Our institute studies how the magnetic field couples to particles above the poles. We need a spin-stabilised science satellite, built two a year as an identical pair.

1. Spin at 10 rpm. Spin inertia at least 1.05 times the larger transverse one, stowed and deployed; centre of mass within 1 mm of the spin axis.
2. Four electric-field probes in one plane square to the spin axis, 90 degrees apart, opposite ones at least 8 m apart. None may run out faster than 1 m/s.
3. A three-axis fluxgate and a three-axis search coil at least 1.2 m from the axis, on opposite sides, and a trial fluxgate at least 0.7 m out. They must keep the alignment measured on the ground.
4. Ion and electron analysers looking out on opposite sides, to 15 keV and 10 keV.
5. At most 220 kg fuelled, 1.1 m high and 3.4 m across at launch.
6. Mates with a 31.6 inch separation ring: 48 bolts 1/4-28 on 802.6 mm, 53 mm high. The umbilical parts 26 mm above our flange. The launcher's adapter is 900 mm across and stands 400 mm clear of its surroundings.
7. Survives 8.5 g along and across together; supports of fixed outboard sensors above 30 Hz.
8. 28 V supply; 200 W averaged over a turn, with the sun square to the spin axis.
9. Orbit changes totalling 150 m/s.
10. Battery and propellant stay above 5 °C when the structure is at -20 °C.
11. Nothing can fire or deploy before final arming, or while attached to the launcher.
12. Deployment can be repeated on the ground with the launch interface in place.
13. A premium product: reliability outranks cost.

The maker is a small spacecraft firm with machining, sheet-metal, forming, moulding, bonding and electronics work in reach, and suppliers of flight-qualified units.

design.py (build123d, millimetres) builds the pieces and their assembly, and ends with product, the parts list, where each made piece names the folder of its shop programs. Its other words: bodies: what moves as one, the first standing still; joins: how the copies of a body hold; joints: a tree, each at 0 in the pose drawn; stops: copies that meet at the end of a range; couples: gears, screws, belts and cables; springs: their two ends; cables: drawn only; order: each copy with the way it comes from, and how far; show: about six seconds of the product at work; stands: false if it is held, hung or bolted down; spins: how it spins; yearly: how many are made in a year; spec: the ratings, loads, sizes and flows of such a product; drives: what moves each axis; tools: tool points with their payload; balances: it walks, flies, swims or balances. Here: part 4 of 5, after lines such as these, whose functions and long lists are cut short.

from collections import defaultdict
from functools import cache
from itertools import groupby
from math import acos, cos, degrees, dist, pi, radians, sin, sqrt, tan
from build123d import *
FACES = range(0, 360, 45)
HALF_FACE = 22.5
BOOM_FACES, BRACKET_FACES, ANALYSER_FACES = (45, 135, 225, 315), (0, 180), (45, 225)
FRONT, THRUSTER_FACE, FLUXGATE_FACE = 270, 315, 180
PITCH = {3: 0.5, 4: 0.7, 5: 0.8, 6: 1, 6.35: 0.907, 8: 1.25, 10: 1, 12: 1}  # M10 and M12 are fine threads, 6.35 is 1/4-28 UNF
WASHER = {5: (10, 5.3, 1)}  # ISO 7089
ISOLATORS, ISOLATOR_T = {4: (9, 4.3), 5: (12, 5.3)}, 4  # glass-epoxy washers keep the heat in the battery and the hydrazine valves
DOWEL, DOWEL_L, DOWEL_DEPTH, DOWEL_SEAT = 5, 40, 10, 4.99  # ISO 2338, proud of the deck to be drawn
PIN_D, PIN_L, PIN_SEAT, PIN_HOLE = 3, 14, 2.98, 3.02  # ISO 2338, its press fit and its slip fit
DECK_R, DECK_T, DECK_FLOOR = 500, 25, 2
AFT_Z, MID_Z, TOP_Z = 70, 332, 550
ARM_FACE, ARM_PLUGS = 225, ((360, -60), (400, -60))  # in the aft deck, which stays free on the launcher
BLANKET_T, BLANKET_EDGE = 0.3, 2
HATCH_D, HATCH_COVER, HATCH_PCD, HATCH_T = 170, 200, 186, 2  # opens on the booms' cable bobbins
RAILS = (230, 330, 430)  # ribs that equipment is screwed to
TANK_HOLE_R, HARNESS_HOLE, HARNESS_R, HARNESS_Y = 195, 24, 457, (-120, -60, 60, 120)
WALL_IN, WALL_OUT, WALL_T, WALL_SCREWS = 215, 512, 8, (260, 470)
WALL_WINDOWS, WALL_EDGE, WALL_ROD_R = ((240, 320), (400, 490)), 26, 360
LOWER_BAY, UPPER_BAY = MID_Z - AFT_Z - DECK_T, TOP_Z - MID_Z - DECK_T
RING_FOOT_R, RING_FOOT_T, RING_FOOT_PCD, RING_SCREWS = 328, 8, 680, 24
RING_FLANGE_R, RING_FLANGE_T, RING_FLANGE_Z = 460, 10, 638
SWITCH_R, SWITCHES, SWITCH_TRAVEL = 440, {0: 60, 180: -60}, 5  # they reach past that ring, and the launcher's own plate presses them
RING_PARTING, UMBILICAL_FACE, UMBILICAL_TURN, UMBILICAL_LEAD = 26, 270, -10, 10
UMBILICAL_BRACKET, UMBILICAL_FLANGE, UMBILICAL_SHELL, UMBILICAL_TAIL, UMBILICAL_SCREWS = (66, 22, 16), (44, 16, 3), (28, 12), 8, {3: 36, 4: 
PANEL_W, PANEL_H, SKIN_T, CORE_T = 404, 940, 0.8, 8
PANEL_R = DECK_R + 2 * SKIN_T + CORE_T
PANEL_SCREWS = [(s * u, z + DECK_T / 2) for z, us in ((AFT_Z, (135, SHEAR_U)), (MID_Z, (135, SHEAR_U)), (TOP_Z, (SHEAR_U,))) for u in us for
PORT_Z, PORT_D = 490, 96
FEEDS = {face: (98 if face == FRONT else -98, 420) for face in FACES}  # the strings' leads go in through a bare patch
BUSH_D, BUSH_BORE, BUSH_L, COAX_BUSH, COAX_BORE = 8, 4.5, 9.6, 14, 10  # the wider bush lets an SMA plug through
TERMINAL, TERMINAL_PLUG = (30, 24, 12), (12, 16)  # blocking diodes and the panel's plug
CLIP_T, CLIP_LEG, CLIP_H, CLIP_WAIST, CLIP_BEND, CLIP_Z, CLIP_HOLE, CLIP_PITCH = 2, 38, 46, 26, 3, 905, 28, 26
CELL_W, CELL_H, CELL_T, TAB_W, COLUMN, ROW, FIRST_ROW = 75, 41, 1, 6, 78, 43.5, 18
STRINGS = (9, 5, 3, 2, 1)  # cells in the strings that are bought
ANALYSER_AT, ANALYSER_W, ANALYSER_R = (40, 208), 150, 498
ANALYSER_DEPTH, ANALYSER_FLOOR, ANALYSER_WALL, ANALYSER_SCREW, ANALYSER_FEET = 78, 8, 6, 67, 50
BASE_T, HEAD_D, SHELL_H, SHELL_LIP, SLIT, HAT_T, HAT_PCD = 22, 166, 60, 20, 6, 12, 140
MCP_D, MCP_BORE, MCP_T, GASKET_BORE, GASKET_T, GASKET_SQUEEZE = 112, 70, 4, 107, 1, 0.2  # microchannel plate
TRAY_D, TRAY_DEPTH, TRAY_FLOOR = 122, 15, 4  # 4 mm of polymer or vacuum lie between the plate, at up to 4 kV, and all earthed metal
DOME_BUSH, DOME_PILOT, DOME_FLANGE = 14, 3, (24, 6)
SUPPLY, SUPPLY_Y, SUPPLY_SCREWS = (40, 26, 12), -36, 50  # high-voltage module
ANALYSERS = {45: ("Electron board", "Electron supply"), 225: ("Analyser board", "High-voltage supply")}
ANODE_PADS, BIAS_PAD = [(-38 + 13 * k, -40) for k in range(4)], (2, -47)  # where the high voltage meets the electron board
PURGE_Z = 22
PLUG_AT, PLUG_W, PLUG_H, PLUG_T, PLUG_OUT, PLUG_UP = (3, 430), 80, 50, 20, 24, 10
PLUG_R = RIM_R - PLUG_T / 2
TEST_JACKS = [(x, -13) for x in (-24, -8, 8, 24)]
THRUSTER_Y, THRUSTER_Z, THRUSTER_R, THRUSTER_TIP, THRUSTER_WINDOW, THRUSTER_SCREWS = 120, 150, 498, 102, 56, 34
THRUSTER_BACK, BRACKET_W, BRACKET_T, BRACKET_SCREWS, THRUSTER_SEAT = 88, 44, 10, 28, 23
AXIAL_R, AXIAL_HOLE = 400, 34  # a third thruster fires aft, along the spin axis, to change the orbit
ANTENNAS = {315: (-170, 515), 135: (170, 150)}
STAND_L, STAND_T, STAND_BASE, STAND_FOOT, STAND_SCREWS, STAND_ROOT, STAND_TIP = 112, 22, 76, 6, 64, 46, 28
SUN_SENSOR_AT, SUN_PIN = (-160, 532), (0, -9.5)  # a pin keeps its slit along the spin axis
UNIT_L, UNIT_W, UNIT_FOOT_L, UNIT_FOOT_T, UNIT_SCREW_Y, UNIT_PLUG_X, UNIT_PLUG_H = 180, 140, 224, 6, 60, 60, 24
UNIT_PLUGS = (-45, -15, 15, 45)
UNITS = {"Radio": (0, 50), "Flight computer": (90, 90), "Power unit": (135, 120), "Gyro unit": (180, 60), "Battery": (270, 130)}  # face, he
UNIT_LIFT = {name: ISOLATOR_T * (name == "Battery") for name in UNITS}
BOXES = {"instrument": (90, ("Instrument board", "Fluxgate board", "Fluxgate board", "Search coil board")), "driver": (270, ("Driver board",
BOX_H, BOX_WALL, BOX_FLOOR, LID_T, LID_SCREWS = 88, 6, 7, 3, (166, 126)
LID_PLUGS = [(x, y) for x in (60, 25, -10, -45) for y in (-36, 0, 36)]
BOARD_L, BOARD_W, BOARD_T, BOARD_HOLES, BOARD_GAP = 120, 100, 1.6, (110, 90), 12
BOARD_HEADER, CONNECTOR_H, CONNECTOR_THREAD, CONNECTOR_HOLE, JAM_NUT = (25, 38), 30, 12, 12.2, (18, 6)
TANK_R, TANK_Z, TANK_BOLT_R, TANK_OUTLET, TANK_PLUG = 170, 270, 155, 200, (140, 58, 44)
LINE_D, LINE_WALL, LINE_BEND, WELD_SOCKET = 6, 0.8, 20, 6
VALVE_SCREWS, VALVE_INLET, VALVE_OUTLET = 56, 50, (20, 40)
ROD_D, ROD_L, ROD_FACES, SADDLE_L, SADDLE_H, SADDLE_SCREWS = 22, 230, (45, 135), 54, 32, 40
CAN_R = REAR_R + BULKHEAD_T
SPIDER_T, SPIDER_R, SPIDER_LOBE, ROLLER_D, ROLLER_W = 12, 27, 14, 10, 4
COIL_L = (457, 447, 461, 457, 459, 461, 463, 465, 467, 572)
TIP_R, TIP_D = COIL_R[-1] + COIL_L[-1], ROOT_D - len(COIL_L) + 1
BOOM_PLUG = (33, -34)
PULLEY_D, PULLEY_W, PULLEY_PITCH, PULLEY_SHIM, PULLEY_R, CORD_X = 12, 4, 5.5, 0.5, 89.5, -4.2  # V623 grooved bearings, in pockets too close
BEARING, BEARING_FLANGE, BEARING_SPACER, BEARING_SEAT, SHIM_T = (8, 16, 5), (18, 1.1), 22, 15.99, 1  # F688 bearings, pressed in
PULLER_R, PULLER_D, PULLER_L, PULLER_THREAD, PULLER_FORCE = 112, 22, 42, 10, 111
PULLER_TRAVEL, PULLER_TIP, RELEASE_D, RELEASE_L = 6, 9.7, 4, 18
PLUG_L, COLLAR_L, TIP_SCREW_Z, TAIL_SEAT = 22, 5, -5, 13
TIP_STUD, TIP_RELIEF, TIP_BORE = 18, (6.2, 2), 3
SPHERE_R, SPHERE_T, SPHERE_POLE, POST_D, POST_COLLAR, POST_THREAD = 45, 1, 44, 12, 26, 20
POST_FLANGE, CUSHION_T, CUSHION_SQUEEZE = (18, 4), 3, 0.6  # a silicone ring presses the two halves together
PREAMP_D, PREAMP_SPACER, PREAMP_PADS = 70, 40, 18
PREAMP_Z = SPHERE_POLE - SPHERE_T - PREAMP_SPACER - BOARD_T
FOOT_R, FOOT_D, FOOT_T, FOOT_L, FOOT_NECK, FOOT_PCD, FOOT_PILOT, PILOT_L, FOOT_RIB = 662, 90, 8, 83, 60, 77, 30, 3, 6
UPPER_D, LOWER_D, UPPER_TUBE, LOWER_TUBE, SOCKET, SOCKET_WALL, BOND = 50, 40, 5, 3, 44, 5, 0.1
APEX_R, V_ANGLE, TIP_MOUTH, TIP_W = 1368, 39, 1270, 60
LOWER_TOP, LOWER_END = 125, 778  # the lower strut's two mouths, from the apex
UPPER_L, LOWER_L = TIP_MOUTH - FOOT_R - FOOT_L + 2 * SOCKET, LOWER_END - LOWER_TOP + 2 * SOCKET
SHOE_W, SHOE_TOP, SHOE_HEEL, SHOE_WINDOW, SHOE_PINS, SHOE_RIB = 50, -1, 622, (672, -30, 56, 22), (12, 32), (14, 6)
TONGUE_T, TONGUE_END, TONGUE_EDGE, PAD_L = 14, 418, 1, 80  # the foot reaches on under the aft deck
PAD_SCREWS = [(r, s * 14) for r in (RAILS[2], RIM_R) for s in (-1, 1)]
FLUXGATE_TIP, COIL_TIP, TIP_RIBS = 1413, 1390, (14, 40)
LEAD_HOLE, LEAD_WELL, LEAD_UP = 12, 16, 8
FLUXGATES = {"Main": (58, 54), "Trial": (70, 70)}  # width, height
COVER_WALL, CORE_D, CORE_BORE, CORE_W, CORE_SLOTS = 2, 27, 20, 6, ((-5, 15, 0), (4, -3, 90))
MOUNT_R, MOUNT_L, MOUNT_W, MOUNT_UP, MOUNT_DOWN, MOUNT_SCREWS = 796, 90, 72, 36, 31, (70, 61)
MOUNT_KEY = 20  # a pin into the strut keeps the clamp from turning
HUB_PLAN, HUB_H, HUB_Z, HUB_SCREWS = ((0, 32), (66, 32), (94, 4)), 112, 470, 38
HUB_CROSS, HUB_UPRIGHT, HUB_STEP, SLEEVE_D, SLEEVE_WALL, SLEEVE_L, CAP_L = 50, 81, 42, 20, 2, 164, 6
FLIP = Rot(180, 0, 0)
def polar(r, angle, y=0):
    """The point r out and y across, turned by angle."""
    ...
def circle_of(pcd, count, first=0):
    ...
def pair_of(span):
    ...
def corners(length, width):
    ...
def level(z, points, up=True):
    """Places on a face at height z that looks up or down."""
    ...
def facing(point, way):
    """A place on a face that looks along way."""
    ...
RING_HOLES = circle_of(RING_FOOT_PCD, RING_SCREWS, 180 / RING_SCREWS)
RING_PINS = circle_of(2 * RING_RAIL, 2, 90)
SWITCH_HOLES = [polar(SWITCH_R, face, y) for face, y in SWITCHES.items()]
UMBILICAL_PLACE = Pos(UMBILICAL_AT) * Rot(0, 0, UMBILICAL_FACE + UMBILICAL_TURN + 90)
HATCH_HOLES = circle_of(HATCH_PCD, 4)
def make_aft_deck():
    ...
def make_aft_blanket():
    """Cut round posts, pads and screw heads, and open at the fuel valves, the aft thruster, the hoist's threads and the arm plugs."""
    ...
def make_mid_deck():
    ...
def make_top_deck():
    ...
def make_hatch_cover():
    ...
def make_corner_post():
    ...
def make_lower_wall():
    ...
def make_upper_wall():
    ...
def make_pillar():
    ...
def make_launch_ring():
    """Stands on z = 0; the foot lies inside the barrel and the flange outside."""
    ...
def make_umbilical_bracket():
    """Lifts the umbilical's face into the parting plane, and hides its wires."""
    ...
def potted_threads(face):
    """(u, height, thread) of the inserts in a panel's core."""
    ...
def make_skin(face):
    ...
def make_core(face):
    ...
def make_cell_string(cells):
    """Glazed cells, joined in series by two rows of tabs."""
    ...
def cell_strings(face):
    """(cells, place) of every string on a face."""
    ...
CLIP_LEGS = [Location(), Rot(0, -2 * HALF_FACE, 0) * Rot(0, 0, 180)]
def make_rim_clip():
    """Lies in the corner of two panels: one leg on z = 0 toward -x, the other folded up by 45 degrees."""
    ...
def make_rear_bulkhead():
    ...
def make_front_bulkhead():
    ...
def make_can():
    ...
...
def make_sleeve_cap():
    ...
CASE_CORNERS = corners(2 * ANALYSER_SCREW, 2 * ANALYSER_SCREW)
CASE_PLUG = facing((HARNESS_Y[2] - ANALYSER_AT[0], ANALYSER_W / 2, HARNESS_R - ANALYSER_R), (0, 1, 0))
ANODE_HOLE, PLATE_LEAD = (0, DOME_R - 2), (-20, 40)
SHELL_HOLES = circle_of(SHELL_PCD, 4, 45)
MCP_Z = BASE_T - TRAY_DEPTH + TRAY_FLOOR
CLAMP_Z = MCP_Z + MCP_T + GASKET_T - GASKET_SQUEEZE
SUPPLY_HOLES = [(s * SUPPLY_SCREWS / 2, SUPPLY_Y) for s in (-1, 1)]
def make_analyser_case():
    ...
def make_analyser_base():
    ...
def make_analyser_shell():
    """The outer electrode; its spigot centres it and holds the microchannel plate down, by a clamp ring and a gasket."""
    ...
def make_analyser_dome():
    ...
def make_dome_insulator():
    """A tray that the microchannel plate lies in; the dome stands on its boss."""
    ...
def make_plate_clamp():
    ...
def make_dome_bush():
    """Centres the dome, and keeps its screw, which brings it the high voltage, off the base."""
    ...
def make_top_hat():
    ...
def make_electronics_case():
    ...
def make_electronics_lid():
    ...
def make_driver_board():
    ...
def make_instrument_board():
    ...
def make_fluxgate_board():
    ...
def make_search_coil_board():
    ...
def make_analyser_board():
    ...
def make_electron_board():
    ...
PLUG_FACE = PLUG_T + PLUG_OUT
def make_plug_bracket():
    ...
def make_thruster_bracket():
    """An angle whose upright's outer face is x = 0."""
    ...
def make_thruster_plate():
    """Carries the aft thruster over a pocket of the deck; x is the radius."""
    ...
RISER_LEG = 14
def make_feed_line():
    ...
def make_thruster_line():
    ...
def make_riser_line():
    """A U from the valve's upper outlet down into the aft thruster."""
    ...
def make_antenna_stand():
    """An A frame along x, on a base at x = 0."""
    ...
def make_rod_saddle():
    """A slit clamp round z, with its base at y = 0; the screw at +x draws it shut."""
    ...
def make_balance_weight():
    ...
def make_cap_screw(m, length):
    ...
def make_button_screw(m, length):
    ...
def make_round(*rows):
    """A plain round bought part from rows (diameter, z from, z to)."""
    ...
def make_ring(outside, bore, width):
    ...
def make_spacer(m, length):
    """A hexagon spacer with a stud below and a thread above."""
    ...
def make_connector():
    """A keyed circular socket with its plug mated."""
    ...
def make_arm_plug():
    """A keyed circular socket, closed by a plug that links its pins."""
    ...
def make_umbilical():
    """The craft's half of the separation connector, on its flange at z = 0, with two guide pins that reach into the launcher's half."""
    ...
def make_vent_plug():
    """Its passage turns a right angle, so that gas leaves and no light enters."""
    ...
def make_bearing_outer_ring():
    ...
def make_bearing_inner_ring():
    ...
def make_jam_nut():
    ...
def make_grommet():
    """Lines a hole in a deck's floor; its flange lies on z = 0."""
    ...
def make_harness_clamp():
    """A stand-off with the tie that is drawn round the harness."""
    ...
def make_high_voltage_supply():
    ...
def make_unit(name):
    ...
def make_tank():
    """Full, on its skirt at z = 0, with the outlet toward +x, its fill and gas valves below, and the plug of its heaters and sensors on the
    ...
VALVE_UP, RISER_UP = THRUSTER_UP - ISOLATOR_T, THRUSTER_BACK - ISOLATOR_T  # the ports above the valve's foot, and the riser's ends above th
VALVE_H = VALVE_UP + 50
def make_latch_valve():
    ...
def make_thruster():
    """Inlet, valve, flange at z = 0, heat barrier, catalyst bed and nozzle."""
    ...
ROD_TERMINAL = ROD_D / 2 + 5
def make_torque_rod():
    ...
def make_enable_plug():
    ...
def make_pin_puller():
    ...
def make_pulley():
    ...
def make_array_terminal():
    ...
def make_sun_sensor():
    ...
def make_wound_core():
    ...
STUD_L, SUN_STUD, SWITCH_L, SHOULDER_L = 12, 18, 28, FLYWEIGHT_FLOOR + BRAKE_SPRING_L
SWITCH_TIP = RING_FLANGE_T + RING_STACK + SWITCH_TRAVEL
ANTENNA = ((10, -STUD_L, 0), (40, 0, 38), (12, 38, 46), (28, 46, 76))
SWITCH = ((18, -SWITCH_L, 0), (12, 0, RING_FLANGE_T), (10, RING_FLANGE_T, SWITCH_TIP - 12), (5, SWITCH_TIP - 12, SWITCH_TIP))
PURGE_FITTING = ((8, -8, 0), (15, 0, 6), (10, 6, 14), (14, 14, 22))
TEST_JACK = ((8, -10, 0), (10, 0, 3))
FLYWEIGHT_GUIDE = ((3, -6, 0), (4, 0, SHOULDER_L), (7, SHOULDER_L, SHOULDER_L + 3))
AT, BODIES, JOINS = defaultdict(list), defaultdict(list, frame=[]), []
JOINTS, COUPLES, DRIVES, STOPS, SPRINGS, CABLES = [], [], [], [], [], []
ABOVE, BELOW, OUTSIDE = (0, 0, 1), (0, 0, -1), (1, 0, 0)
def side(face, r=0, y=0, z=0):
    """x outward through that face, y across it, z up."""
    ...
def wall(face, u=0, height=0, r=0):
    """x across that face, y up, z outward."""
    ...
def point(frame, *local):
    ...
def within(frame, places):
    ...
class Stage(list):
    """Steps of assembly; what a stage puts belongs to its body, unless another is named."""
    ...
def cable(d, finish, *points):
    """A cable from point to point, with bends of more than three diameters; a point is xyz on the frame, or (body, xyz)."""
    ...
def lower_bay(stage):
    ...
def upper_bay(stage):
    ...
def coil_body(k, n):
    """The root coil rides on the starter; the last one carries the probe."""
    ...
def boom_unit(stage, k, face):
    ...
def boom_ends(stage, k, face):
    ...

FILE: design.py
def launch_ring(stage):
    ring, floor = Stage(), TOP_Z + DECK_T
    stage.put("Hatch cover", [side(0, z=floor)])
    stage.screws(4, 8, within(side(0), level(floor + HATCH_T, HATCH_HOLES)), "Button")
    ring.put("Launch ring", [side(0, z=floor)])
    ring.put("Separation switch", within(side(0), level(RING_FLANGE_Z, SWITCH_HOLES)), BELOW, SWITCH_TIP + 2)
    foot = side(0, z=RING_FLANGE_Z + RING_FLANGE_T) * UMBILICAL_PLACE
    seat = foot * Pos(0, 0, UMBILICAL_BRACKET[2])
    ring.put("Umbilical bracket", [foot], travel=20)
    ring.screws(4, 25, within(seat, level(0, pair_of(UMBILICAL_SCREWS[4]))))
    ring.put("Umbilical", [seat], travel=20)
    ring.screws(3, 8, within(seat, level(UMBILICAL_FLANGE[2], pair_of(UMBILICAL_SCREWS[3]))))
    stage.group("launch ring", ring, side(0), ABOVE, 100)
    stage.screws(6, 20, within(side(0), level(floor + RING_FOOT_T, RING_HOLES)))
    stage.dowels("Top deck-1", within(side(0), level(floor + RING_FOOT_T, RING_PINS)))


def jumpers(face):
    """Pairs of (u, height): from the feed on, each string is wired to the nearest that is wired already."""
    def span(cells, place):
        half = (CELL_H / 2, CELL_W / 2) if place.orientation.Z else (CELL_W / 2, ((cells - 1) * ROW + CELL_H) / 2)
        return [(middle - h, middle + h) for middle, h in zip(place.position, half)]

    def shortest(a, b):
        between = [(max(p[0], q[0]) + min(p[1], q[1])) / 2 for p, q in zip(a, b)]
        return [[min(max(x, low), high) for x, (low, high) in zip(between, ends)] for ends in (a, b)]

    wired, left, pairs = [[(x, x) for x in FEEDS[face]]], [span(*string) for string in cell_strings(face)], []
    while left:
        _, pair, string = min((dist(*shortest(a, b)), shortest(a, b), b) for a in wired for b in left)
        left.remove(string)
        wired.append(string)
        pairs.append(pair)
    return pairs


def solar_panel(stage, face):
    frame, panel = wall(face), Stage()
    inner, = panel.put(f"Skin {face}", [frame * Pos(0, 0, DECK_R)])
    core, = panel.put(f"Core {face}", [frame * Pos(0, 0, DECK_R + SKIN_T)], join=(inner, "glue"))  # film adhesive
    outer, = panel.put(f"Skin {face}", [frame * Pos(0, 0, PANEL_R - SKIN_T)], join=(core, "glue"))
    feed = frame * Pos(*FEEDS[face], DECK_R)
    panel.put("Lead bush", [feed], travel=20, join=(core, "glue"))
    panel.put("Array terminal", [feed * FLIP], travel=20, join=(inner, "glue"))
    if face in ANTENNAS:
        panel.put("Coax bush", [frame * Pos(*ANTENNAS[face], DECK_R)], travel=20, join=(core, "glue"))
    if face == FLUXGATE_FACE:
        panel.put("Sun sensor", [frame * Pos(*SUN_SENSOR_AT, PANEL_R)], travel=20)
        panel.put("Jam nut", [frame * Pos(*SUN_SENSOR_AT, DECK_R) * FLIP], travel=12)
    for cells in STRINGS:
        places = [frame * Pos(0, 0, PANEL_R) * place for n, place in cell_strings(face) if n == cells]
        panel.put(f"String of {cells}", places, travel=20, join=(outer, "glue"))  # silicone
    for k, pair in enumerate(jumpers(face)):
        cable(0.6, "black plastic", *[point(feed, 0, 0, 0)] * (k == 0), *[point(frame, *end, PANEL_R + CELL_T / 2) for end in pair])
    stage.group(f"panel {face}", panel, frame, ABOVE, TIP_R if face in BOOM_FACES else 200)
    stage.screws(5, 25, within(frame, level(PANEL_R, PANEL_SCREWS)), "Button")


def outside_fittings(stage):
    for face in FACES:
        clip = side(face, DECK_R, DECK_R * tan(radians(HALF_FACE)), CLIP_Z) * Location(Plane((0, 0, 0), x_dir=(0, 1, 0), z_dir=(-1, 0, 0)))
        stage.put("Rim clip", [clip], (-sin(radians(HALF_FACE)), 0, cos(radians(HALF_FACE))))
        stage.screws(4, 8, [clip * leg * Pos(-CLIP_HOLE, s * CLIP_PITCH / 2, CLIP_T) for leg in CLIP_LEGS for s in (-1, 1)], "Button")
    for face, at in ANTENNAS.items():
        frame = wall(face, *at, PANEL_R)
        stand = Stage()
        copy, = stand.put("Antenna stand", [side(face, PANEL_R, *at) * Rot(90, 0, 0)])
        stand.put("Coax bush", [frame], BELOW, 20, join=(copy, "glue"))
        stage.group(f"antenna stand {face}", stand, frame, ABOVE, 60)
        stage.screws(4, 12, within(frame, level(STAND_FOOT, [(0, s * STAND_SCREWS / 2) for s in (-1, 1)])))
        stage.put("Antenna", [frame * Pos(0, 0, STAND_L)], travel=20)
    for face in ANALYSER_FACES:
        frame, head = wall(face, *ANALYSER_AT, ANALYSER_R), Stage()
        front, hat_holes = frame * Pos(0, 0, BASE_T), circle_of(HAT_PCD, 3, 90)
        head.put("Analyser base", [frame])
        head.put("Dome insulator", [front * Pos(0, 0, -TRAY_DEPTH)])
        head.put("Microchannel plate", [frame * Pos(0, 0, MCP_Z)])
        head.put("Plate gasket", [frame * Pos(0, 0, MCP_Z + MCP_T)])
        head.put("Plate clamp", [frame * Pos(0, 0, CLAMP_Z)])
        head.put("Dome bush", [frame], BELOW, 30)
        head.put("Analyser dome", [front])
        head.put("Solder tag", [frame * Pos(0, 0, -DOME_FLANGE[1]) * FLIP], travel=10)
        head.screws(5, 45, [frame * Pos(0, 0, -DOME_FLANGE[1] - WASHER[5][2]) * FLIP])
        head.put("Analyser shell", [front])
        head.screws(4, 30, within(frame, level(0, SHELL_HOLES, up=False)))
        head.put(ANALYSERS[face][1], [frame * Pos(0, SUPPLY_Y) * FLIP], travel=20)
        head.screws(3, 8, within(frame, level(-2, SUPPLY_HOLES, up=False)))
        head.put("Hat spacer", within(front, level(SHELL_H, hat_holes)))
        head.put("Top hat", [front * Pos(0, 0, SHELL_H + SLIT)])
        head.screws(4, 20, within(front, level(SHELL_H + SLIT + HAT_T - 4.5, hat_holes)))
        head.put("Purge fitting", [front * facing((ANALYSER_W / 2, 0, PURGE_Z), OUTSIDE)], travel=12)
        stage.group(f"analyser head {face}", head, frame, ABOVE, 60)
        stage.screws(4, 30, within(frame, level(BASE_T, CASE_CORNERS)))


def fluxgate(stage, kind, seat, frame):
    sensor, height = Stage(), FLUXGATES[kind][1]
    stage.put("Locating pin", within(frame, level(-PIN_L / 2, fluxgate_pins(kind))), travel=10, join=(seat, "press"))
    block, = sensor.put(f"{kind} fluxgate block", [frame])
    sensor.put("Ring core", [frame * Pos(0, 0, 1)], BELOW, join=(block, "glue"))
    slots = [frame * Pos(x, y, height - COVER_WALL - 1 - CORE_D / 2) * Rot(0, 0, turn) * Rot(90, 0, 0) * Pos(0, 0, -CORE_W / 2) for x, y, turn in CORE_SLOTS]
    sensor.put("Ring core", slots, (0, 1, 0), join=(block, "glue"))
    (_, far, _), (x, near, _), middle = *CORE_SLOTS, height - COVER_WALL - 1 - CORE_D / 2
    cable(0.8, "white plastic", *[point(frame, *p) for p in ((CORE_BORE / 2, 0, 3), (x, 0, 3), (x, 0, middle - CORE_D / 2 + 0.4))])  # the lead goes on from core to core
    cable(0.8, "white plastic", point(frame, x, near + CORE_D / 2, middle), point(frame, x + 1.5, far - CORE_W / 2, middle))
    sensor.put(f"{kind} fluxgate cover", [frame], travel=height + 10)
    stage.group(f"{kind.lower()} fluxgate", sensor, frame, ABOVE, 60)
    stage.screws(4, height + 11 - (height + 11) % 5, within(frame, level(height, fluxgate_screws(kind))))


def search_coil(stage, frame):
    sensor = Stage()
    hub, = sensor.put("Search coil hub", [frame])
    for place in within(frame, SLEEVES):
        sleeve, = sensor.put("Coil sleeve", [place], travel=SLEEVE_L, join=(hub, "glue"))
        sensor.put("Wound core", [place], travel=SLEEVE_L, join=(sleeve, "glue"))
        sensor.put("Sleeve cap", [place * turn * Pos(0, 0, SLEEVE_L / 2) for turn in (Location(), FLIP)], travel=12, join=(sleeve, "glue"))
    stage.group("search coil", sensor, frame, OUTSIDE, 60)
    seats = [frame * facing((HUB_SEAT, s * HUB_SCREWS / 2, 0), OUTSIDE) for s in (-1, 1)]
    stage.put("Hub washer", seats, travel=80)
    stage.screws(5, 25, [seat * Pos(0, 0, WASHER[5][2]) for seat in seats])


def bracket(stage, face):
    frame, axis, vee = side(face), wall(face, 0, PORT_Z), Stage()
    stage.put("Foot pad", [side(face, z=SHOE_TOP)], BELOW, 80)
    fitting, = vee.put("Fluxgate fitting" if face == FLUXGATE_FACE else "Search coil fitting", [frame])
    upper, = vee.put("Upper strut", [axis * Pos(0, 0, TIP_MOUTH + SOCKET - UPPER_L)], BELOW, join=(fitting, "glue"))
    vee.put("Upper foot", [axis * Pos(0, 0, FOOT_R)], BELOW, join=(upper, "glue"))
    x, z = on_diagonal(LOWER_END + SOCKET)
    lower, = vee.put("Lower strut", [frame * Location(Plane((x, 0, z), x_dir=(0, 1, 0), z_dir=SLOPE))], BELOW, join=(fitting, "glue"))
    vee.put("Lower foot", [frame], tuple(-v for v in SLOPE), join=(lower, "glue"))
    pins = [((FOOT_R + FOOT_L - SOCKET / 2, PORT_Z), FOOT_NECK), ((TIP_MOUTH + SOCKET / 2, PORT_Z), TIP_W),
            (on_diagonal(LOWER_TOP - SOCKET / 2), TIP_W), *[(on_diagonal(LOWER_END + depth), SHOE_W) for depth in SHOE_PINS]]
    vee.screws(5, 16, [frame * facing((x, s * width / 2, z), (0, s, 0)) for s in (-1, 1) for (x, z), width in pins], "Button")
    stage.group(f"bracket {face}", vee, frame, OUTSIDE, 280)
    stage.screws(5, 20, within(axis, level(FOOT_R + FOOT_T, FOOT_HOLES)))
    stage.screws(6, 100, within(frame, level(SHOE_TOP - TONGUE_T, PAD_SCREWS, up=False)))
    if face != FLUXGATE_FACE:
        return search_coil(stage, side(face, COIL_TIP, 0, HUB_Z))
    fluxgate(stage, "Main", fitting, side(face, MAIN_R, 0, PORT_Z + UPPER_HALF))
    mount = side(face, MOUNT_R, 0, PORT_Z)
    saddle, = stage.put("Sensor mount", [mount], join=(upper, "clamp"))
    stage.put("Locating pin", [mount * Pos(MOUNT_KEY, 0, MOUNT_UP - 1 - PIN_L)], travel=20, join=(saddle, "press"))
    stage.put("Mount cap", [mount * FLIP], join=(upper, "clamp"))
    stage.screws(4, 30, within(mount * FLIP, level(MOUNT_DOWN - 10, corners(*MOUNT_SCREWS))))
    fluxgate(stage, "Trial", saddle, mount * Pos(0, 0, MOUNT_UP))


ORDER = Stage()
lower_bay(ORDER)
upper_bay(ORDER)
for number, boom_face in enumerate(BOOM_FACES, 1):
    boom_unit(ORDER, number, boom_face)
launch_ring(ORDER)
for panel_face in FACES:
    solar_panel(ORDER, panel_face)
outside_fittings(ORDER)
for number, boom_face in enumerate(BOOM_FACES, 1):
    boom_ends(ORDER, number, boom_face)
ORDER.put("Aft blanket", [side(0, z=AFT_Z - BLANKET_T)], BELOW, 100, join=("Aft deck-1", "glue"))  # patches of transfer tape
for bracket_face in BRACKET_FACES:
    bracket(ORDER, bracket_face)


# ---------------------------------------------------------------- harness
# It runs round the upper bay in lanes. An end is (face, points), each point (r, y, z); z = None is the lane's height.
LANES = [(r, z) for r in (426, 433, 440, 447) for z in (399, 405, 411, 417, 423, 429)]
UNDER_DECK, OVER_BOX = MID_Z - 28, MID_Z + DECK_T + BOX_H + LID_T + CONNECTOR_H


def from_below(face, y, *points):
    return face, [*points, (HARNESS_R, y, UNDER_DECK), (HARNESS_R, y, None)]


def unit_plug(name, k):
    face, height = UNITS[name]
    r, z = RAILS[1] + UNIT_PLUG_X, AFT_Z + DECK_T + UNIT_LIFT[name] + height + UNIT_PLUG_H
    return from_below(face, HARNESS_Y[k], (r, UNIT_PLUGS[k], z), (r, UNIT_PLUGS[k], z + 25))


def box_plug(name, k):
    (x, y), top = LID_PLUGS[k], OVER_BOX + 24 + 8 * (k // 3)
    return BOXES[name][0], [(RAILS[1] + x, y, OVER_BOX), (RAILS[1] + x, y, top), (HARNESS_R - 12, y, top), (HARNESS_R - 12, y, None)]


def boom_plug(face):
    (y, up), r = BOOM_PLUG, CAN_R + CONNECTOR_H
    return face, [(r, y, PORT_Z + up), (r + 30, y, PORT_Z + up), (RAILS[1], y, None), (RAILS[2], y, None)]


def bracket_plug(face):
    return face, [(FOOT_R + PILOT_L - CONNECTOR_THREAD, 0, PORT_Z), (RAILS[2], 0, PORT_Z), (RAILS[2], 0, None)]


def along_strut(d, face, y, *points):
    """From a sensor to the plug in its bracket's foot."""
    cable(d, "white plastic", *[point(side(face), *p) for p in (*points, (FOOT_R + PILOT_L + CONNECTOR_H, y, PORT_Z))])


def run(d, finish, start, end):
    r, z = LANES[len(CABLES) % len(LANES)]
    turn = (end[0] - start[0] + 180) % 360 - 180
    step = 45 if turn > 0 else -45
    bends = [point(side(start[0] + step * (k + 0.5)), r / cos(radians(HALF_FACE)), 0, z) for k in range(turn // step)]
    ends = [[point(side(face), x, y, z if height is None else height) for x, y, height in points] for face, points in (start, end)]
    cable(d, finish, *ends[0], *bends, *ends[1][::-1])


def harness():
    driver, instrument = (lambda k: box_plug("driver", k)), (lambda k: box_plug("instrument", k))
    power, signal, coax, floor = "red plastic", "white plastic", "#b5763c plastic", AFT_Z + DECK_T
    for face, (u, z) in FEEDS.items():
        run(3, power, (face, [(DECK_R - TERMINAL[2] - TERMINAL_PLUG[1], u, z), (HARNESS_R - 2, u, z), (HARNESS_R - 12, u * 0.8, None)]), unit_plug("Power unit", 0))
    enable = lambda u: (FRONT, [(r, PLUG_AT[0] + u, z) for r, z in ((PLUG_R + PLUG_FACE - 6, PLUG_AT[1] + PLUG_UP), (HARNESS_R - 7, PLUG_AT[1] + PLUG_UP), (RAILS[2], None))])
    run(5, power, unit_plug("Battery", 1), enable(-10))
    run(5, power, enable(10), unit_plug("Power unit", 1))
    switches = [(face, [(SWITCH_R, y, RING_FLANGE_Z - SWITCH_L), (SWITCH_R, y, None)]) for face, y in SWITCHES.items()]
    at = polar(SWITCH_R, UMBILICAL_TURN)
    umbilical = (UMBILICAL_FACE, [(*at, RING_FLANGE_Z + RING_FLANGE_T + UMBILICAL_BRACKET[2] - UMBILICAL_TAIL), (*at, None)])
    for end in (*switches, umbilical):
        run(3.5, power, unit_plug("Power unit", 2), end)
    for load in (unit_plug("Flight computer", 0), unit_plug("Radio", 0), instrument(0), *[driver(0)] * 3):  # the driver boards' logic, and the loads of boards 3 and 4
        run(4, power, unit_plug("Power unit", 3), load)
    for r, y in ARM_PLUGS:  # the loads of boards 1 and 2
        into, out = (from_below(ARM_FACE, y, (r, y + s * 2, AFT_Z + CONNECTOR_THREAD), (r, y + s * 2, floor + 60)) for s in (-1, 1))
        run(4, power, unit_plug("Power unit", 3), into)
        run(4, power, out, driver(2))
    run(3, power, driver(9), unit_plug("Battery", 2))  # its heaters
    sun = (FLUXGATE_FACE, [(PANEL_R - SUN_STUD, *SUN_SENSOR_AT), (HARNESS_R - 7, *SUN_SENSOR_AT), (HARNESS_R - 12, SUN_SENSOR_AT[0] + 30, None)])
    for k, end in ((1, driver(1)), (1, instrument(1)), (2, unit_plug("Radio", 1)), (3, unit_plug("Gyro unit", 1)), (3, sun)):
        run(3.5, signal, unit_plug("Flight computer", k), end)
    for k, (face, (y, z)) in enumerate(ANTENNAS.items(), 2):
        lead = [(PANEL_R + STAND_L - STUD_L, y, z), (HARNESS_R, y, z)]
        run(3.5, coax, unit_plug("Radio", k), from_below(face, HARNESS_Y[-1], *lead) if z < MID_Z else (face, [*lead, (HARNESS_R - 12, y * 0.7, None)]))
    for u, up in TEST_JACKS:  # the two armed supplies, each with its return
        jack, (r, y, top) = (PLUG_AT[0] + u, PLUG_AT[1] + up), driver(2)[1][1]
        cable(1, signal, *[point(side(FRONT), *p) for p in ((r, y, OVER_BOX), (r, y, top), (HARNESS_R, jack[0], top), (HARNESS_R, *jack), (PLUG_R + PLUG_FACE + TEST_JACK[0][1], *jack))])
    for k, face in enumerate(BOOM_FACES):
        run(3, power, driver(3 + k), boom_plug(face))
        run(3.5, signal, instrument(2 + k), boom_plug(face))
    for k, face in enumerate(ROD_FACES):
        top = MID_Z + DECK_T + SADDLE_H / 2 + ROD_TERMINAL
        run(3, power, driver(7 + k), (face, [(RAILS[1], 0, top), (RAILS[1], 0, top + 30), (RAILS[2], 0, None)]))
    terminal = [(*polar(WALL_ROD_R, -HALF_FACE, WALL_T / 2 + SADDLE_H / 2 + ROD_TERMINAL + out), floor + LOWER_BAY / 2) for out in (0, 22)]
    run(3, power, driver(9), from_below(ROD_FACES[1], HARNESS_Y[0], *terminal))
    run(3, power, driver(10), from_below(THRUSTER_FACE, HARNESS_Y[2], (RAILS[1], 0, floor + ISOLATOR_T + VALVE_H), (RAILS[1], 0, floor + VALVE_H + 30)))
    for y in (-THRUSTER_Y, THRUSTER_Y):
        run(3, power, driver(11), (THRUSTER_FACE, [(HARNESS_R, y, THRUSTER_Z + 11), (HARNESS_R, y, None)]))
    run(3, power, driver(11), from_below(THRUSTER_FACE, HARNESS_Y[1], (AXIAL_R + 11, 0, THRUSTER_Z - 10), (HARNESS_R - 10, 0, THRUSTER_Z - 10)))
    x, y, z = TANK_PLUG
    run(4, power, driver(10), from_below(THRUSTER_FACE, HARNESS_Y[2], (x, y, floor + z), (x, y, floor + z + 20), (RAILS[0], y, floor + z + 40)))
    over, (branch, start) = THRUSTER_Z + LINE_D / 2 + 0.5, (RAILS[1] + VALVE_OUTLET[0], VALVE_OUTLET[1] - 10)
    lines = [[(TANK_OUTLET + WELD_SOCKET, 0, over), (RAILS[1] - VALVE_INLET + 10, 0, over)],
             *[[(branch, s * start, over), (branch, s * (THRUSTER_Y - 12), over), (branch + 12, s * THRUSTER_Y, over), (THRUSTER_R - THRUSTER_BACK + 10, s * THRUSTER_Y, over)] for s in (-1, 1)],
             [(AXIAL_R - LINE_BEND + u, over - THRUSTER_Z, floor + RISER_UP + RISER_LEG + v) for u, v in ((-LINE_BEND, -20), *(polar(LINE_BEND + 1, a) for a in (157, 112, 68, 23)), (LINE_BEND, -20))]]
    for points in lines:  # twin heater wire under foil tape on every propellant line
        cable(1, coax, *[point(side(THRUSTER_FACE), *p) for p in points])
    for k, face in ((6, FLUXGATE_FACE), (7, FLUXGATE_FACE), (8, 0)):
        run(2.5, signal, instrument(k), bracket_plug(face))
    lead, core = PORT_Z + LEAD_UP, CORE_BORE / 2 - 1
    along_strut(2, FLUXGATE_FACE, 2, (MAIN_R + core, 0, PORT_Z + UPPER_HALF + 5), (MAIN_R - 4, 0, lead), (TIP_MOUTH - 60, 0, lead))
    along_strut(2, FLUXGATE_FACE, -2, (MOUNT_R + core, 0, PORT_Z + MOUNT_UP + 5), (MOUNT_R - 14, 0, PORT_Z))
    cross = COIL_TIP + HUB_CROSS
    ends = ([(cross, -1.6, HUB_Z + HUB_STEP - WINDING_FLAT)], [(COIL_TIP + HUB_UPRIGHT - WINDING_FLAT, 0, HUB_Z), (cross, 0, HUB_Z)], [(cross, 1.6, HUB_Z - HUB_STEP + WINDING_FLAT)])
    for end in ends:
        along_strut(1.4, 0, end[0][1], *end, (cross, end[0][1], PORT_Z))
    for k, face in enumerate(ANALYSER_FACES):
        top = ANALYSER_AT[1] + ANALYSER_W / 2
        run(4, signal, instrument(9 + k), (face, [(HARNESS_R, HARNESS_Y[2], top + CONNECTOR_H), (HARNESS_R, HARNESS_Y[2], None)]))
        case, board = wall(face, *ANALYSER_AT, ANALYSER_R), ANALYSER_FLOOR - ANALYSER_DEPTH + BOARD_GAP + BOARD_T
        x, y, z = CASE_PLUG.position
        cable(2, signal, *[point(case, *p) for p in ((x, y - CONNECTOR_THREAD, z), (*BOARD_HEADER, z), (*BOARD_HEADER, board))])
        header, edge, tag = (BOARD_HEADER[0] - 2, -BOARD_HEADER[1]), SUPPLY_Y + SUPPLY[1] / 2, -DOME_FLANGE[1] - WASHER[5][2]
        cable(2, power, *[point(case, *p) for p in ((10, SUPPLY_Y, -SUPPLY[2]), (10, SUPPLY_Y, -25), (*header, -40), (*header, board))])
        cable(1.5, power, point(case, 0, edge, tag), point(case, 0, -WASHER[5][0] / 2, tag))
        (x, y), over = PLATE_LEAD, [(BOARD_HEADER[0], -BOARD_HEADER[1], z) for z in (-30, board)]
        cable(1.5, power, *[point(case, *p) for p in ((-17, edge, tag), (x + 0.7, y, tag), (x + 0.7, y, MCP_Z))])
        cable(1, signal, *[point(case, *p) for p in ((x - 0.8, y, MCP_Z), (x - 0.8, y, -20), *over)])  # the plate's earthed face
        if ANALYSERS[face][0] == "Electron board":
            for (u, v), pad in zip(corners(1.2, 1.2), ANODE_PADS):  # wire rated for 5 kV
                cable(1.1, power, *[point(case, *p) for p in (*[(ANODE_HOLE[0] + u, ANODE_HOLE[1] + v, z) for z in (MCP_Z, -15)], (*pad, -35), (*pad, board))])
            cable(1.5, power, *[point(case, *p) for p in ((-10, SUPPLY_Y, -SUPPLY[2]), (-10, SUPPLY_Y, -22), (*BIAS_PAD, -35), (*BIAS_PAD, board))])
        else:
            cable(2, signal, *[point(case, *p) for p in ((*ANODE_HOLE, MCP_Z), (*ANODE_HOLE, -15), *over)])
    for face, boards in BOXES.values():  # looms from the lid's sockets, down past the boards' edges, to their headers
        box, lid = side(face, RAILS[1], 0, MID_Z + DECK_T), BOX_H + LID_T - CONNECTOR_THREAD
        for k in range(1, len(boards) + 1):
            board, out = BOX_FLOOR + k * (BOARD_GAP + BOARD_T), BOARD_L / 2 + 22 - 4 * k
            for y in (-BOARD_HEADER[1], BOARD_HEADER[1], *[0] * (boards[k - 1] == "Driver board")):  # a driver board's loads have an inlet of their own
                way_down = [(LID_PLUGS[0][0], y, lid), (LID_PLUGS[0][0], y, lid - 7), (out, y, lid - 7), (out, y, board + 9), (BOARD_HEADER[0], y, board + 9)]
                cable(1.6, signal, *[point(box, *p) for p in (*(way_down if k < len(boards) else [(BOARD_HEADER[0], y, lid)]), (BOARD_HEADER[0], y, board))])


harness()

if __name__ == "__main__":
    assembly = Compound(children=[
        AT["Aft deck"][0] * make_aft_deck(),  # Aft deck-1
        AT["Aft blanket"][0] * make_aft_blanket(),  # Aft blanket-1
        *[place * make_arm_plug() for place in AT["Arm plug"]],  # Arm plug
        *[place * make_ring(*ISOLATORS[4], ISOLATOR_T) for place in AT["Isolator M4"]],  # Isolator M4
        *[place * make_ring(*ISOLATORS[5], ISOLATOR_T) for place in AT["Isolator M5"]],  # Isolator M5
        AT["Tank"][0] * make_tank(),  # Tank-1
        AT["Latch valve"][0] * make_latch_valve(),  # Latch valve-1
        AT["Feed line"][0] * make_feed_line(),  # Feed line-1
        *[place * make_thruster_bracket() for place in AT["Thruster bracket"]],  # Thruster bracket
        *[place * make_thruster() for place in AT["Thruster"]],  # Thruster
        *[place * make_thruster_line() for place in AT["Thruster line"]],  # Thruster line
        AT["Thruster plate"][0] * make_thruster_plate(),  # Thruster plate-1
        AT["Riser line"][0] * make_riser_line(),  # Riser line-1
        AT["Radio"][0] * make_unit("Radio"),  # Radio-1
        AT["Flight computer"][0] * make_unit("Flight computer"),  # Flight computer-1
        AT["Power unit"][0] * make_unit("Power unit"),  # Power unit-1
        AT["Gyro unit"][0] * make_unit("Gyro unit"),  # Gyro unit-1
        AT["Battery"][0] * make_unit("Battery"),  # Battery-1
        *[place * make_balance_weight() for place in AT["Balance weight"]],  # Balance weight
        *[place * make_lower_wall() for place in AT["Lower wall"]],  # Lower wall
        *[place * make_torque_rod() for place in AT["Torque rod"]],  # Torque rod
        *[place * make_rod_saddle() for place in AT["Rod saddle"]],  # Rod saddle
        AT["Nutation damper"][0] * make_round((ROD_D, -ROD_L / 2, ROD_L / 2)),  # Nutation damper-1
        *[place * make_analyser_case() for place in AT["Analyser case"]],  # Analyser case
        *[place * make_spacer(3, BOARD_GAP) for place in AT["Board spacer"]],  # Board spacer
        AT["Analyser board"][0] * make_analyser_board(),  # Analyser board-1
        AT["Electron board"][0] * make_electron_board(),  # Electron board-1
        *[place * make_vent_plug() for place in AT["Vent plug"]],  # Vent plug
        AT["Instrument board"][0] * make_instrument_board(),  # Instrument board-1
        *[place * make_fluxgate_board() for place in AT["Fluxgate board"]],  # Fluxgate board
        AT["Search coil board"][0] * make_search_coil_board(),  # Search coil board-1

        *[place * make_connector() for place in AT["Connector"]],  # Connector
        *[place * make_jam_nut() for place in AT["Jam nut"]],  # Jam nut
        AT["Mid deck"][0] * make_mid_deck(),  # Mid deck-1
        *[place * make_grommet() for place in AT["Grommet"]],  # Grommet
        *[place * make_electronics_case() for place in AT["Electronics case"]],  # Electronics case
        *[place * make_electronics_lid() for place in AT["Electronics lid"]],  # Electronics lid
        *[place * make_driver_board() for place in AT["Driver board"]],  # Driver board
        *[place * make_harness_clamp() for place in AT["Harness clamp"]],  # Harness clamp
        AT["Plug bracket"][0] * make_plug_bracket(),  # Plug bracket-1
        AT["Enable plug"][0] * make_enable_plug(),  # Enable plug-1
        *[place * make_round(*TEST_JACK) for place in AT["Test jack"]],  # Test jack
        *[place * make_pillar() for place in AT["Pillar"]],  # Pillar
        *[place * make_stand_off() for place in AT["Stand-off"]],  # Stand-off
        *[place * make_upper_wall() for place in AT["Upper wall"]],  # Upper wall
        *[place * make_round((DOWEL, 0, DOWEL_L)) for place in AT["Dowel"]],  # Dowel
        AT["Top deck"][0] * make_top_deck(),  # Top deck-1
        *[place * make_corner_post() for place in AT["Corner post"]],  # Corner post
        *[place * make_rear_bulkhead() for place in AT["Rear bulkhead"]],  # Rear bulkhead
        *[place * make_can() for place in AT["Can"]],  # Can
        *[place * make_guide_rod() for place in AT["Guide rod"]],  # Guide rod
        *[place * make_cable_bobbin() for place in AT["Cable bobbin"]],  # Cable bobbin
        *[place * make_release_block() for place in AT["Release block"]],  # Release block
        *[place * make_ring(5, 3, PULLEY_SHIM) for place in AT["Pulley shim"]],  # Pulley shim
        *[place * make_pulley() for place in AT["Pulley"]],  # Pulley
        *[place * make_reel_block() for place in AT["Reel block"]],  # Reel block
        *[place * make_bearing_outer_ring() for place in AT["Bearing outer ring"]],  # Bearing outer ring
        *[place * make_bearing_inner_ring() for place in AT["Bearing inner ring"]],  # Bearing inner ring
        *[place * make_ring(10, BEARING[0], BEARING_SPACER) for place in AT["Bearing spacer"]],  # Bearing spacer
        *[place * make_cord_spool() for place in AT["Cord spool"]],  # Cord spool
        *[place * make_reel_cover() for place in AT["Reel cover"]],  # Reel cover
        *[place * make_brake_pinion() for place in AT["Brake pinion"]],  # Brake pinion
        *[place * make_ring(10, BEARING[0], SHIM_T) for place in AT["Rotor shim"]],  # Rotor shim
        *[place * make_brake_rotor() for place in AT["Brake rotor"]],  # Brake rotor
        *[place * make_ring(12, 3.2, 1) for place in AT["Rotor washer"]],  # Rotor washer
        *[place * make_flyweight() for place in AT["Flyweight"]],  # Flyweight
        *[place * make_round(*FLYWEIGHT_GUIDE) for place in AT["Flyweight guide"]],  # Flyweight guide
        *[place * make_brake_spring() for place in AT["Brake spring"]],  # Brake spring
        *[place * make_drag_pad() for place in AT["Drag pad"]],  # Drag pad
        *[place * make_drum_cover() for place in AT["Drum cover"]],  # Drum cover
        *[place * make_pin_puller() for place in AT["Pin puller"]],  # Pin puller
        *[place * make_round((RELEASE_D, -RELEASE_L, 0)) for place in AT["Release pin"]],  # Release pin
        *[place * make_starter_spring() for place in AT["Starter spring"]],  # Starter spring
        *[place * make_coil(0) for place in AT["Coil 1"]],  # Coil 1
        *[place * make_coil(1) for place in AT["Coil 2"]],  # Coil 2
        *[place * make_coil(2) for place in AT["Coil 3"]],  # Coil 3
        *[place * make_coil(3) for place in AT["Coil 4"]],  # Coil 4
        *[place * make_coil(4) for place in AT["Coil 5"]],  # Coil 5
        *[place * make_coil(5) for place in AT["Coil 6"]],  # Coil 6
        *[place * make_coil(6) for place in AT["Coil 7"]],  # Coil 7
        *[place * make_coil(7) for place in AT["Coil 8"]],  # Coil 8
        *[place * make_coil(8) for place in AT["Coil 9"]],  # Coil 9
        *[place * make_coil(9) for place in AT["Coil 10"]],  # Coil 10
        *[place * make_starter_plate() for place in AT["Starter plate"]],  # Starter plate
        *[place * make_back_plate() for place in AT["Back plate"]],  # Back plate
        *[place * make_latch_plate() for place in AT["Latch plate"]],  # Latch plate
        *[place * make_front_bulkhead() for place in AT["Front bulkhead"]],  # Front bulkhead
        *[place * make_roller_spider() for place in AT["Roller spider"]],  # Roller spider
        *[place * make_ring(ROLLER_D, PIN_D, ROLLER_W) for place in AT["Roller"]],  # Roller
        *[place * make_round((PIN_D, 0, SPIDER_LOBE)) for place in AT["Roller pin"]],  # Roller pin
        *[place * make_nose() for place in AT["Nose"]],  # Nose
        AT["Hatch cover"][0] * make_hatch_cover(),  # Hatch cover-1
        AT["Launch ring"][0] * make_launch_ring(),  # Launch ring-1
        AT["Umbilical bracket"][0] * make_umbilical_bracket(),  # Umbilical bracket-1
        AT["Umbilical"][0] * make_umbilical(),  # Umbilical-1
        *[place * make_round(*SWITCH) for place in AT["Separation switch"]],  # Separation switch
        *[place * make_skin(0) for place in AT["Skin 0"]],  # Skin 0
        AT["Core 0"][0] * make_core(0),  # Core 0-1
        *[place * make_ring(BUSH_D - 0.1, BUSH_BORE, BUSH_L) for place in AT["Lead bush"]],  # Lead bush
        *[place * make_ring(COAX_BUSH - 0.1, COAX_BORE, BUSH_L) for place in AT["Coax bush"]],  # Coax bush
        *[place * make_array_terminal() for place in AT["Array terminal"]],  # Array terminal
        *[place * make_skin(45) for place in AT["Skin 45"]],  # Skin 45
        AT["Core 45"][0] * make_core(45),  # Core 45-1
        *[place * make_skin(90) for place in AT["Skin 90"]],  # Skin 90
        AT["Core 90"][0] * make_core(90),  # Core 90-1
        *[place * make_skin(135) for place in AT["Skin 135"]],  # Skin 135
        AT["Core 135"][0] * make_core(135),  # Core 135-1
        *[place * make_skin(180) for place in AT["Skin 180"]],  # Skin 180
        AT["Core 180"][0] * make_core(180),  # Core 180-1
        *[place * make_skin(225) for place in AT["Skin 225"]],  # Skin 225
        AT["Core 225"][0] * make_core(225),  # Core 225-1
        *[place * make_skin(270) for place in AT["Skin 270"]],  # Skin 270
        AT["Core 270"][0] * make_core(270),  # Core 270-1
        *[place * make_skin(315) for place in AT["Skin 315"]],  # Skin 315
        AT["Core 315"][0] * make_core(315),  # Core 315-1
        *[place * make_rim_clip() for place in AT["Rim clip"]],  # Rim clip
        *[place * make_antenna_stand() for place in AT["Antenna stand"]],  # Antenna stand
        *[place * make_round(*ANTENNA) for place in AT["Antenna"]],  # Antenna
        AT["Sun sensor"][0] * make_sun_sensor(),  # Sun sensor-1
        *[place * make_analyser_base() for place in AT["Analyser base"]],  # Analyser base
        *[place * make_ring(MCP_D - 0.2, MCP_BORE, MCP_T) for place in AT["Microchannel plate"]],  # Microchannel plate
        *[place * make_ring(MCP_D - 1, GASKET_BORE, GASKET_T) for place in AT["Plate gasket"]],  # Plate gasket
        *[place * make_plate_clamp() for place in AT["Plate clamp"]],  # Plate clamp
        *[place * make_dome_insulator() for place in AT["Dome insulator"]],  # Dome insulator
        *[place * make_dome_bush() for place in AT["Dome bush"]],  # Dome bush
        *[place * make_analyser_dome() for place in AT["Analyser dome"]],  # Analyser dome
        *[place * make_ring(*WASHER[5]) for place in AT["Solder tag"]],  # Solder tag
        *[place * make_analyser_shell() for place in AT["Analyser shell"]],  # Analyser shell
        AT["High-voltage supply"][0] * make_high_voltage_supply(),  # High-voltage supply-1
        AT["Electron supply"][0] * make_high_voltage_supply(),  # Electron supply-1
        *[place * make_ring(8, 4.3, SLIT) for place in AT["Hat spacer"]],  # Hat spacer
        *[place * make_top_hat() for place in AT["Top hat"]],  # Top hat
        *[place * make_round(*PURGE_FITTING) for place in AT["Purge fitting"]],  # Purge fitting
        *[place * make_cage_ring() for place in AT["Cage ring"]],  # Cage ring
        *[place * make_cage_rod() for place in AT["Cage rod"]],  # Cage rod
        *[place * make_cage_brace() for place in AT["Cage brace"]],  # Cage brace
        *[place * make_cage_hub() for place in AT["Cage hub"]],  # Cage hub
        *[place * make_steady_ring() for place in AT["Steady ring"]],  # Steady ring
        *[place * make_tail() for place in AT["Tail"]],  # Tail
        *[place * make_tail_collar() for place in AT["Tail collar"]],  # Tail collar
        *[place * make_tail_ring() for place in AT["Tail ring"]],  # Tail ring
        *[place * make_tail_knob() for place in AT["Tail knob"]],  # Tail knob
        *[place * make_tip_piece() for place in AT["Tip piece"]],  # Tip piece
        *[place * make_probe_post() for place in AT["Probe post"]],  # Probe post
        *[place * make_ring(POST_FLANGE[0], POST_D + 0.1, CUSHION_T) for place in AT["Sphere cushion"]],  # Sphere cushion
        *[place * make_inner_hemisphere() for place in AT["Inner hemisphere"]],  # Inner hemisphere
        *[place * make_preamp_board() for place in AT["Preamplifier board"]],  # Preamplifier board
        *[place * make_spacer(4, PREAMP_SPACER) for place in AT["Probe spacer"]],  # Probe spacer
        *[place * make_outer_hemisphere() for place in AT["Outer hemisphere"]],  # Outer hemisphere
        *[place * make_foot_pad() for place in AT["Foot pad"]],  # Foot pad
        AT["Search coil fitting"][0] * make_search_coil_fitting(),  # Search coil fitting-1
        *[place * make_upper_strut() for place in AT["Upper strut"]],  # Upper strut
        *[place * make_upper_foot() for place in AT["Upper foot"]],  # Upper foot
        *[place * make_lower_strut() for place in AT["Lower strut"]],  # Lower strut
        *[place * make_lower_foot() for place in AT["Lower foot"]],  # Lower foot
        AT["Search coil hub"][0] * make_search_coil_hub(),  # Search coil hub-1
        *[place * make_coil_sleeve() for place in AT["Coil sleeve"]],  # Coil sleeve
        *[place * make_wound_core() for place in AT["Wound core"]],  # Wound core
        *[place * make_sleeve_cap() for place in AT["Sleeve cap"]],  # Sleeve cap
        *[place * make_ring(*WASHER[5]) for place in AT["Hub washer"]],  # Hub washer
        AT["Fluxgate fitting"][0] * make_fluxgate_fitting(),  # Fluxgate fitting-1
        *[place * make_round((PIN_D, 0, PIN_L)) for place in AT["Locating pin"]],  # Locating pin
        AT["Main fluxgate block"][0] * make_fluxgate_block("Main"),  # Main fluxgate block-1
        *[place * make_ring(CORE_D, CORE_BORE, CORE_W) for place in AT["Ring core"]],  # Ring core
        AT["Main fluxgate cover"][0] * make_fluxgate_cover("Main"),  # Main fluxgate cover-1
        AT["Sensor mount"][0] * make_sensor_mount(),  # Sensor mount-1
        AT["Mount cap"][0] * make_mount_cap(),  # Mount cap-1
        AT["Trial fluxgate block"][0] * make_fluxgate_block("Trial"),  # Trial fluxgate block-1
        AT["Trial fluxgate cover"][0] * make_fluxgate_cover("Trial"),  # Trial fluxgate cover-1
        *[place * make_cell_string(9) for place in AT["String of 9"]],  # String of 9
        *[place * make_cell_string(5) for place in AT["String of 5"]],  # String of 5
        *[place * make_cell_string(3) for place in AT["String of 3"]],  # String of 3
        *[place * make_cell_string(2) for place in AT["String of 2"]],  # String of 2
        *[place * make_cell_string(1) for place in AT["String of 1"]],  # String of 1
        *[place * make_button_screw(3, 4) for place in AT["Button screw M3x4"]],  # Button screw M3x4
        *[place * make_button_screw(4, 8) for place in AT["Button screw M4x8"]],  # Button screw M4x8
        *[place * make_button_screw(5, 16) for place in AT["Button screw M5x16"]],  # Button screw M5x16
        *[place * make_button_screw(5, 25) for place in AT["Button screw M5x25"]],  # Button screw M5x25
        *[place * make_cap_screw(3, 6) for place in AT["Cap screw M3x6"]],  # Cap screw M3x6
        *[place * make_cap_screw(3, 8) for place in AT["Cap screw M3x8"]],  # Cap screw M3x8
        *[place * make_cap_screw(3, 12) for place in AT["Cap screw M3x12"]],  # Cap screw M3x12
        *[place * make_cap_screw(3, 16) for place in AT["Cap screw M3x16"]],  # Cap screw M3x16
        *[place * make_cap_screw(3, 20) for place in AT["Cap screw M3x20"]],  # Cap screw M3x20
        *[place * make_cap_screw(3, 25) for place in AT["Cap screw M3x25"]],  # Cap screw M3x25
        *[place * make_cap_screw(4, 12) for place in AT["Cap screw M4x12"]],  # Cap screw M4x12
        *[place * make_cap_screw(4, 16) for place in AT["Cap screw M4x16"]],  # Cap screw M4x16
        *[place * make_cap_screw(4, 20) for place in AT["Cap screw M4x20"]],  # Cap screw M4x20
        *[place * make_cap_screw(4, 25) for place in AT["Cap screw M4x25"]],  # Cap screw M4x25
        *[place * make_cap_screw(4, 30) for place in AT["Cap screw M4x30"]],  # Cap screw M4x30
        *[place * make_cap_screw(4, 35) for place in AT["Cap screw M4x35"]],  # Cap screw M4x35
        *[place * make_cap_screw(4, 65) for place in AT["Cap screw M4x65"]],  # Cap screw M4x65
        *[place * make_cap_screw(4, 80) for place in AT["Cap screw M4x80"]],  # Cap screw M4x80
        *[place * make_cap_screw(5, 16) for place in AT["Cap screw M5x16"]],  # Cap screw M5x16
        *[place * make_cap_screw(5, 20) for place in AT["Cap screw M5x20"]],  # Cap screw M5x20
        *[place * make_cap_screw(5, 25) for place in AT["Cap screw M5x25"]],  # Cap screw M5x25
        *[place * make_cap_screw(5, 30) for place in AT["Cap screw M5x30"]],  # Cap screw M5x30
        *[place * make_cap_screw(5, 35) for place in AT["Cap screw M5x35"]],  # Cap screw M5x35
        *[place * make_cap_screw(5, 40) for place in AT["Cap screw M5x40"]],  # Cap screw M5x40
        *[place * make_cap_screw(5, 45) for place in AT["Cap screw M5x45"]],  # Cap screw M5x45
        *[place * make_cap_screw(5, 70) for place in AT["Cap screw M5x70"]],  # Cap screw M5x70
        *[place * make_cap_screw(5, 90) for place in AT["Cap screw M5x90"]],  # Cap screw M5x90
        *[place * make_cap_screw(6, 20) for place in AT["Cap screw M6x20"]],  # Cap screw M6x20
        *[place * make_cap_screw(6, 35) for place in AT["Cap screw M6x35"]],  # Cap screw M6x35
        *[place * make_cap_screw(6, 100) for place in AT["Cap screw M6x100"]],  # Cap screw M6x100
    ])

AL, SHEET, STEEL, TITANIUM, POLYMER = "aluminium 6061-T6", "aluminium 5052-H32", "stainless steel 304", "titanium grade 2", "PPSU"
BLACK, DARK, GOLD, BRONZE, BRIGHT, WHITE = "#141414 paint", "#2c2c2e paint", "#c9b65c paint", "#7d6a30 paint", "aluminium", "#e6e4e6 paint"


def made(material, finish, *names, **more):
    return {name: {"folder": name.lower().replace(" ", "_").replace("-", "_"), "material": material, "finish": finish, **more} for name in names}


def thread(m, start, end, male=False):
    return {"male": male, "d": m, "pitch": PITCH[m], "from": start, "to": end}


def stud(m, z0, z1):
    return thread(m, (0, 0, z0), (0, 0, z1), True)


def bought(name, material, finish, grams, *threads):
    return {"bought": name, "material": material, "finish": finish, "grams": grams, **({"threads": threads} if threads else {})}


def spacer(m, length):
    return bought(f"hexagon spacer M{m}x{length}, male and female", "brass C360", "brass", length // 5, stud(m, 0, -2 * m), thread(m, (0, 0, length), (0, 0, length - 3 * m)))


def coils_at(travel):
    return {coil_body(k, n): travel for k in BOOMS for n in range(1, len(COIL_L))}


BOOMS = range(1, len(BOOM_FACES) + 1)
STACER = "stacer boom actuator, helical strip spring of cobalt alloy, 3.6 m, 45 N falling to 18 N"
PULLER = "shape-memory pin puller actuator 28 V 1.25 A, 111 N, 6 mm, resettable, with its switch and a hardened, dry-lubricated pin"
SPOOL_BEARING = "flanged ball bearing F688, 8 x 16 x 5, dry-lubricated"

product = {
    "name": "Spin-stabilised science satellite",
    "yearly": 2,
    "pieces": {
        **made(AL, BLACK, "Aft deck", "Mid deck", "Top deck", "Corner post", "Hatch cover"),
        **made(AL, BRIGHT, "Lower wall", "Upper wall", "Pillar", "Foot pad", "Upper foot", "Upper strut", "Lower strut", "Main fluxgate cover", "Trial fluxgate cover",
               "Electronics case", "Electronics lid", "Plug bracket", "Thruster bracket", "Thruster plate", "Rod saddle",
               "Release block", "Reel block", "Reel cover", "Umbilical bracket", "Brake rotor", "Drum cover", "Can", "Back plate", "Cage rod"),
        **made(TITANIUM, "titanium", "Tip piece", threads=[stud(8, COLLAR_L + TIP_RELIEF[1], COLLAR_L + TIP_STUD)]),
        **made(AL, BRONZE, "Launch ring"),
        **made("aluminium 7075-T6", BRIGHT, "Cord spool"),
        **made("PTFE", "white plastic", "Drag pad"),
        **made("PET", "#b8922e plastic", "Aft blanket"),
        **made(SHEET, DARK, *[f"Skin {face}" for face in FACES]),
        **made(SHEET, "#8d8a80 paint", "Rim clip"),
        **made(SHEET, GOLD, "Cage brace"),
        **made(SHEET, "chrome", "Inner hemisphere", "Outer hemisphere"),
        **made(AL, GOLD, "Rear bulkhead", "Front bulkhead", "Starter plate", "Cage hub", "Cage ring", "Steady ring"),
        **made(AL, DARK, "Nose", "Roller spider", "Stand-off", "Lower foot", "Fluxgate fitting", "Search coil fitting", "Sensor mount", "Mount cap",
               "Analyser case", "Analyser base", "Analyser shell", "Analyser dome", "Top hat"),
        **made(AL, WHITE, "Antenna stand"),
        **made(STEEL, "stainless steel", "Guide rod", "Starter spring", "Brake spring", "Brake pinion", "Latch plate"),
        **made(TITANIUM, "titanium", "Feed line", "Thruster line", "Riser line", "Tail", "Tail collar", "Tail ring"),
        **made("stainless steel 420", "stainless steel", "Tail knob"),
        **made("brass C360", "brass", "Flyweight", "Balance weight"),
        **made(POLYMER, "#d8d8dc plastic", "Cable bobbin", "Dome insulator", "Plate clamp", "Dome bush", "Main fluxgate block", "Trial fluxgate block", "Search coil hub", "Coil sleeve"),
        **made(POLYMER, "#4a4a50 plastic", "Probe post", threads=[thread(8, (0, 0, POST_SEAT), (0, 0, POST_SEAT + POST_THREAD)), thread(4, (0, 0, PREAMP_Z), (0, 0, PREAMP_Z - 9))]),
        **made(POLYMER, "#4a4a50 plastic", "Sleeve cap"),
        **made("FR4", "green plastic", "Driver board", "Instrument board", "Fluxgate board", "Search coil board", "Analyser board", "Electron board", "Preamplifier board"),
        **{f"Core {face}": bought("vented aluminium honeycomb 8 mm, cut to outline, with potted inserts", SHEET, BLACK, 330,
                                  *[thread(m, (u, z, 0), (u, z, CORE_T)) for u, z, m in potted_threads(face)]) for face in FACES},
        **{f"String of {n}": bought(f"solar cell string, {n} triple-junction cells with bypass diodes and conductive cover glass, on insulating polyimide film, 2.4 V 0.5 A each", "glass", "#4a6cb0 paint", 3.6 * n) for n in STRINGS},
        **{f"Coil {n + 1}": bought(STACER, "stainless spring steel 301", "#38393c paint", 45) for n in range(len(COIL_L))},
        "Pin puller": bought(PULLER, TITANIUM, "titanium", 73, stud(10, 0, PULLER_THREAD)),
        "Release pin": bought(PULLER, "stainless steel 420", "stainless steel", 2),
        "Roller": {"bought": "BEARING 623"},
        "Roller pin": {"bought": f"ISO2338 {PIN_D}x{SPIDER_LOBE}"},
        "Locating pin": {"bought": f"ISO2338 {PIN_D}x{PIN_L}", "finish": "stainless steel"},
        "Dowel": {"bought": f"ISO2338 {DOWEL}x{DOWEL_L}", "finish": "stainless steel"},
        "Pulley": bought("grooved guide bearing V623, 3 x 12 x 4, dry-lubricated", "stainless steel 420", "stainless steel", 2.5),
        "Pulley shim": bought("shim ring 3 x 5 x 0.5", STEEL, "stainless steel", 0.05),
        "Bearing outer ring": bought(SPOOL_BEARING, "stainless steel 420", "stainless steel", 2.8),
        "Bearing inner ring": bought(SPOOL_BEARING, "stainless steel 420", "stainless steel", 1.1),
        "Rotor shim": bought("shim ring 8 x 10 x 1", STEEL, "stainless steel", 0.2),
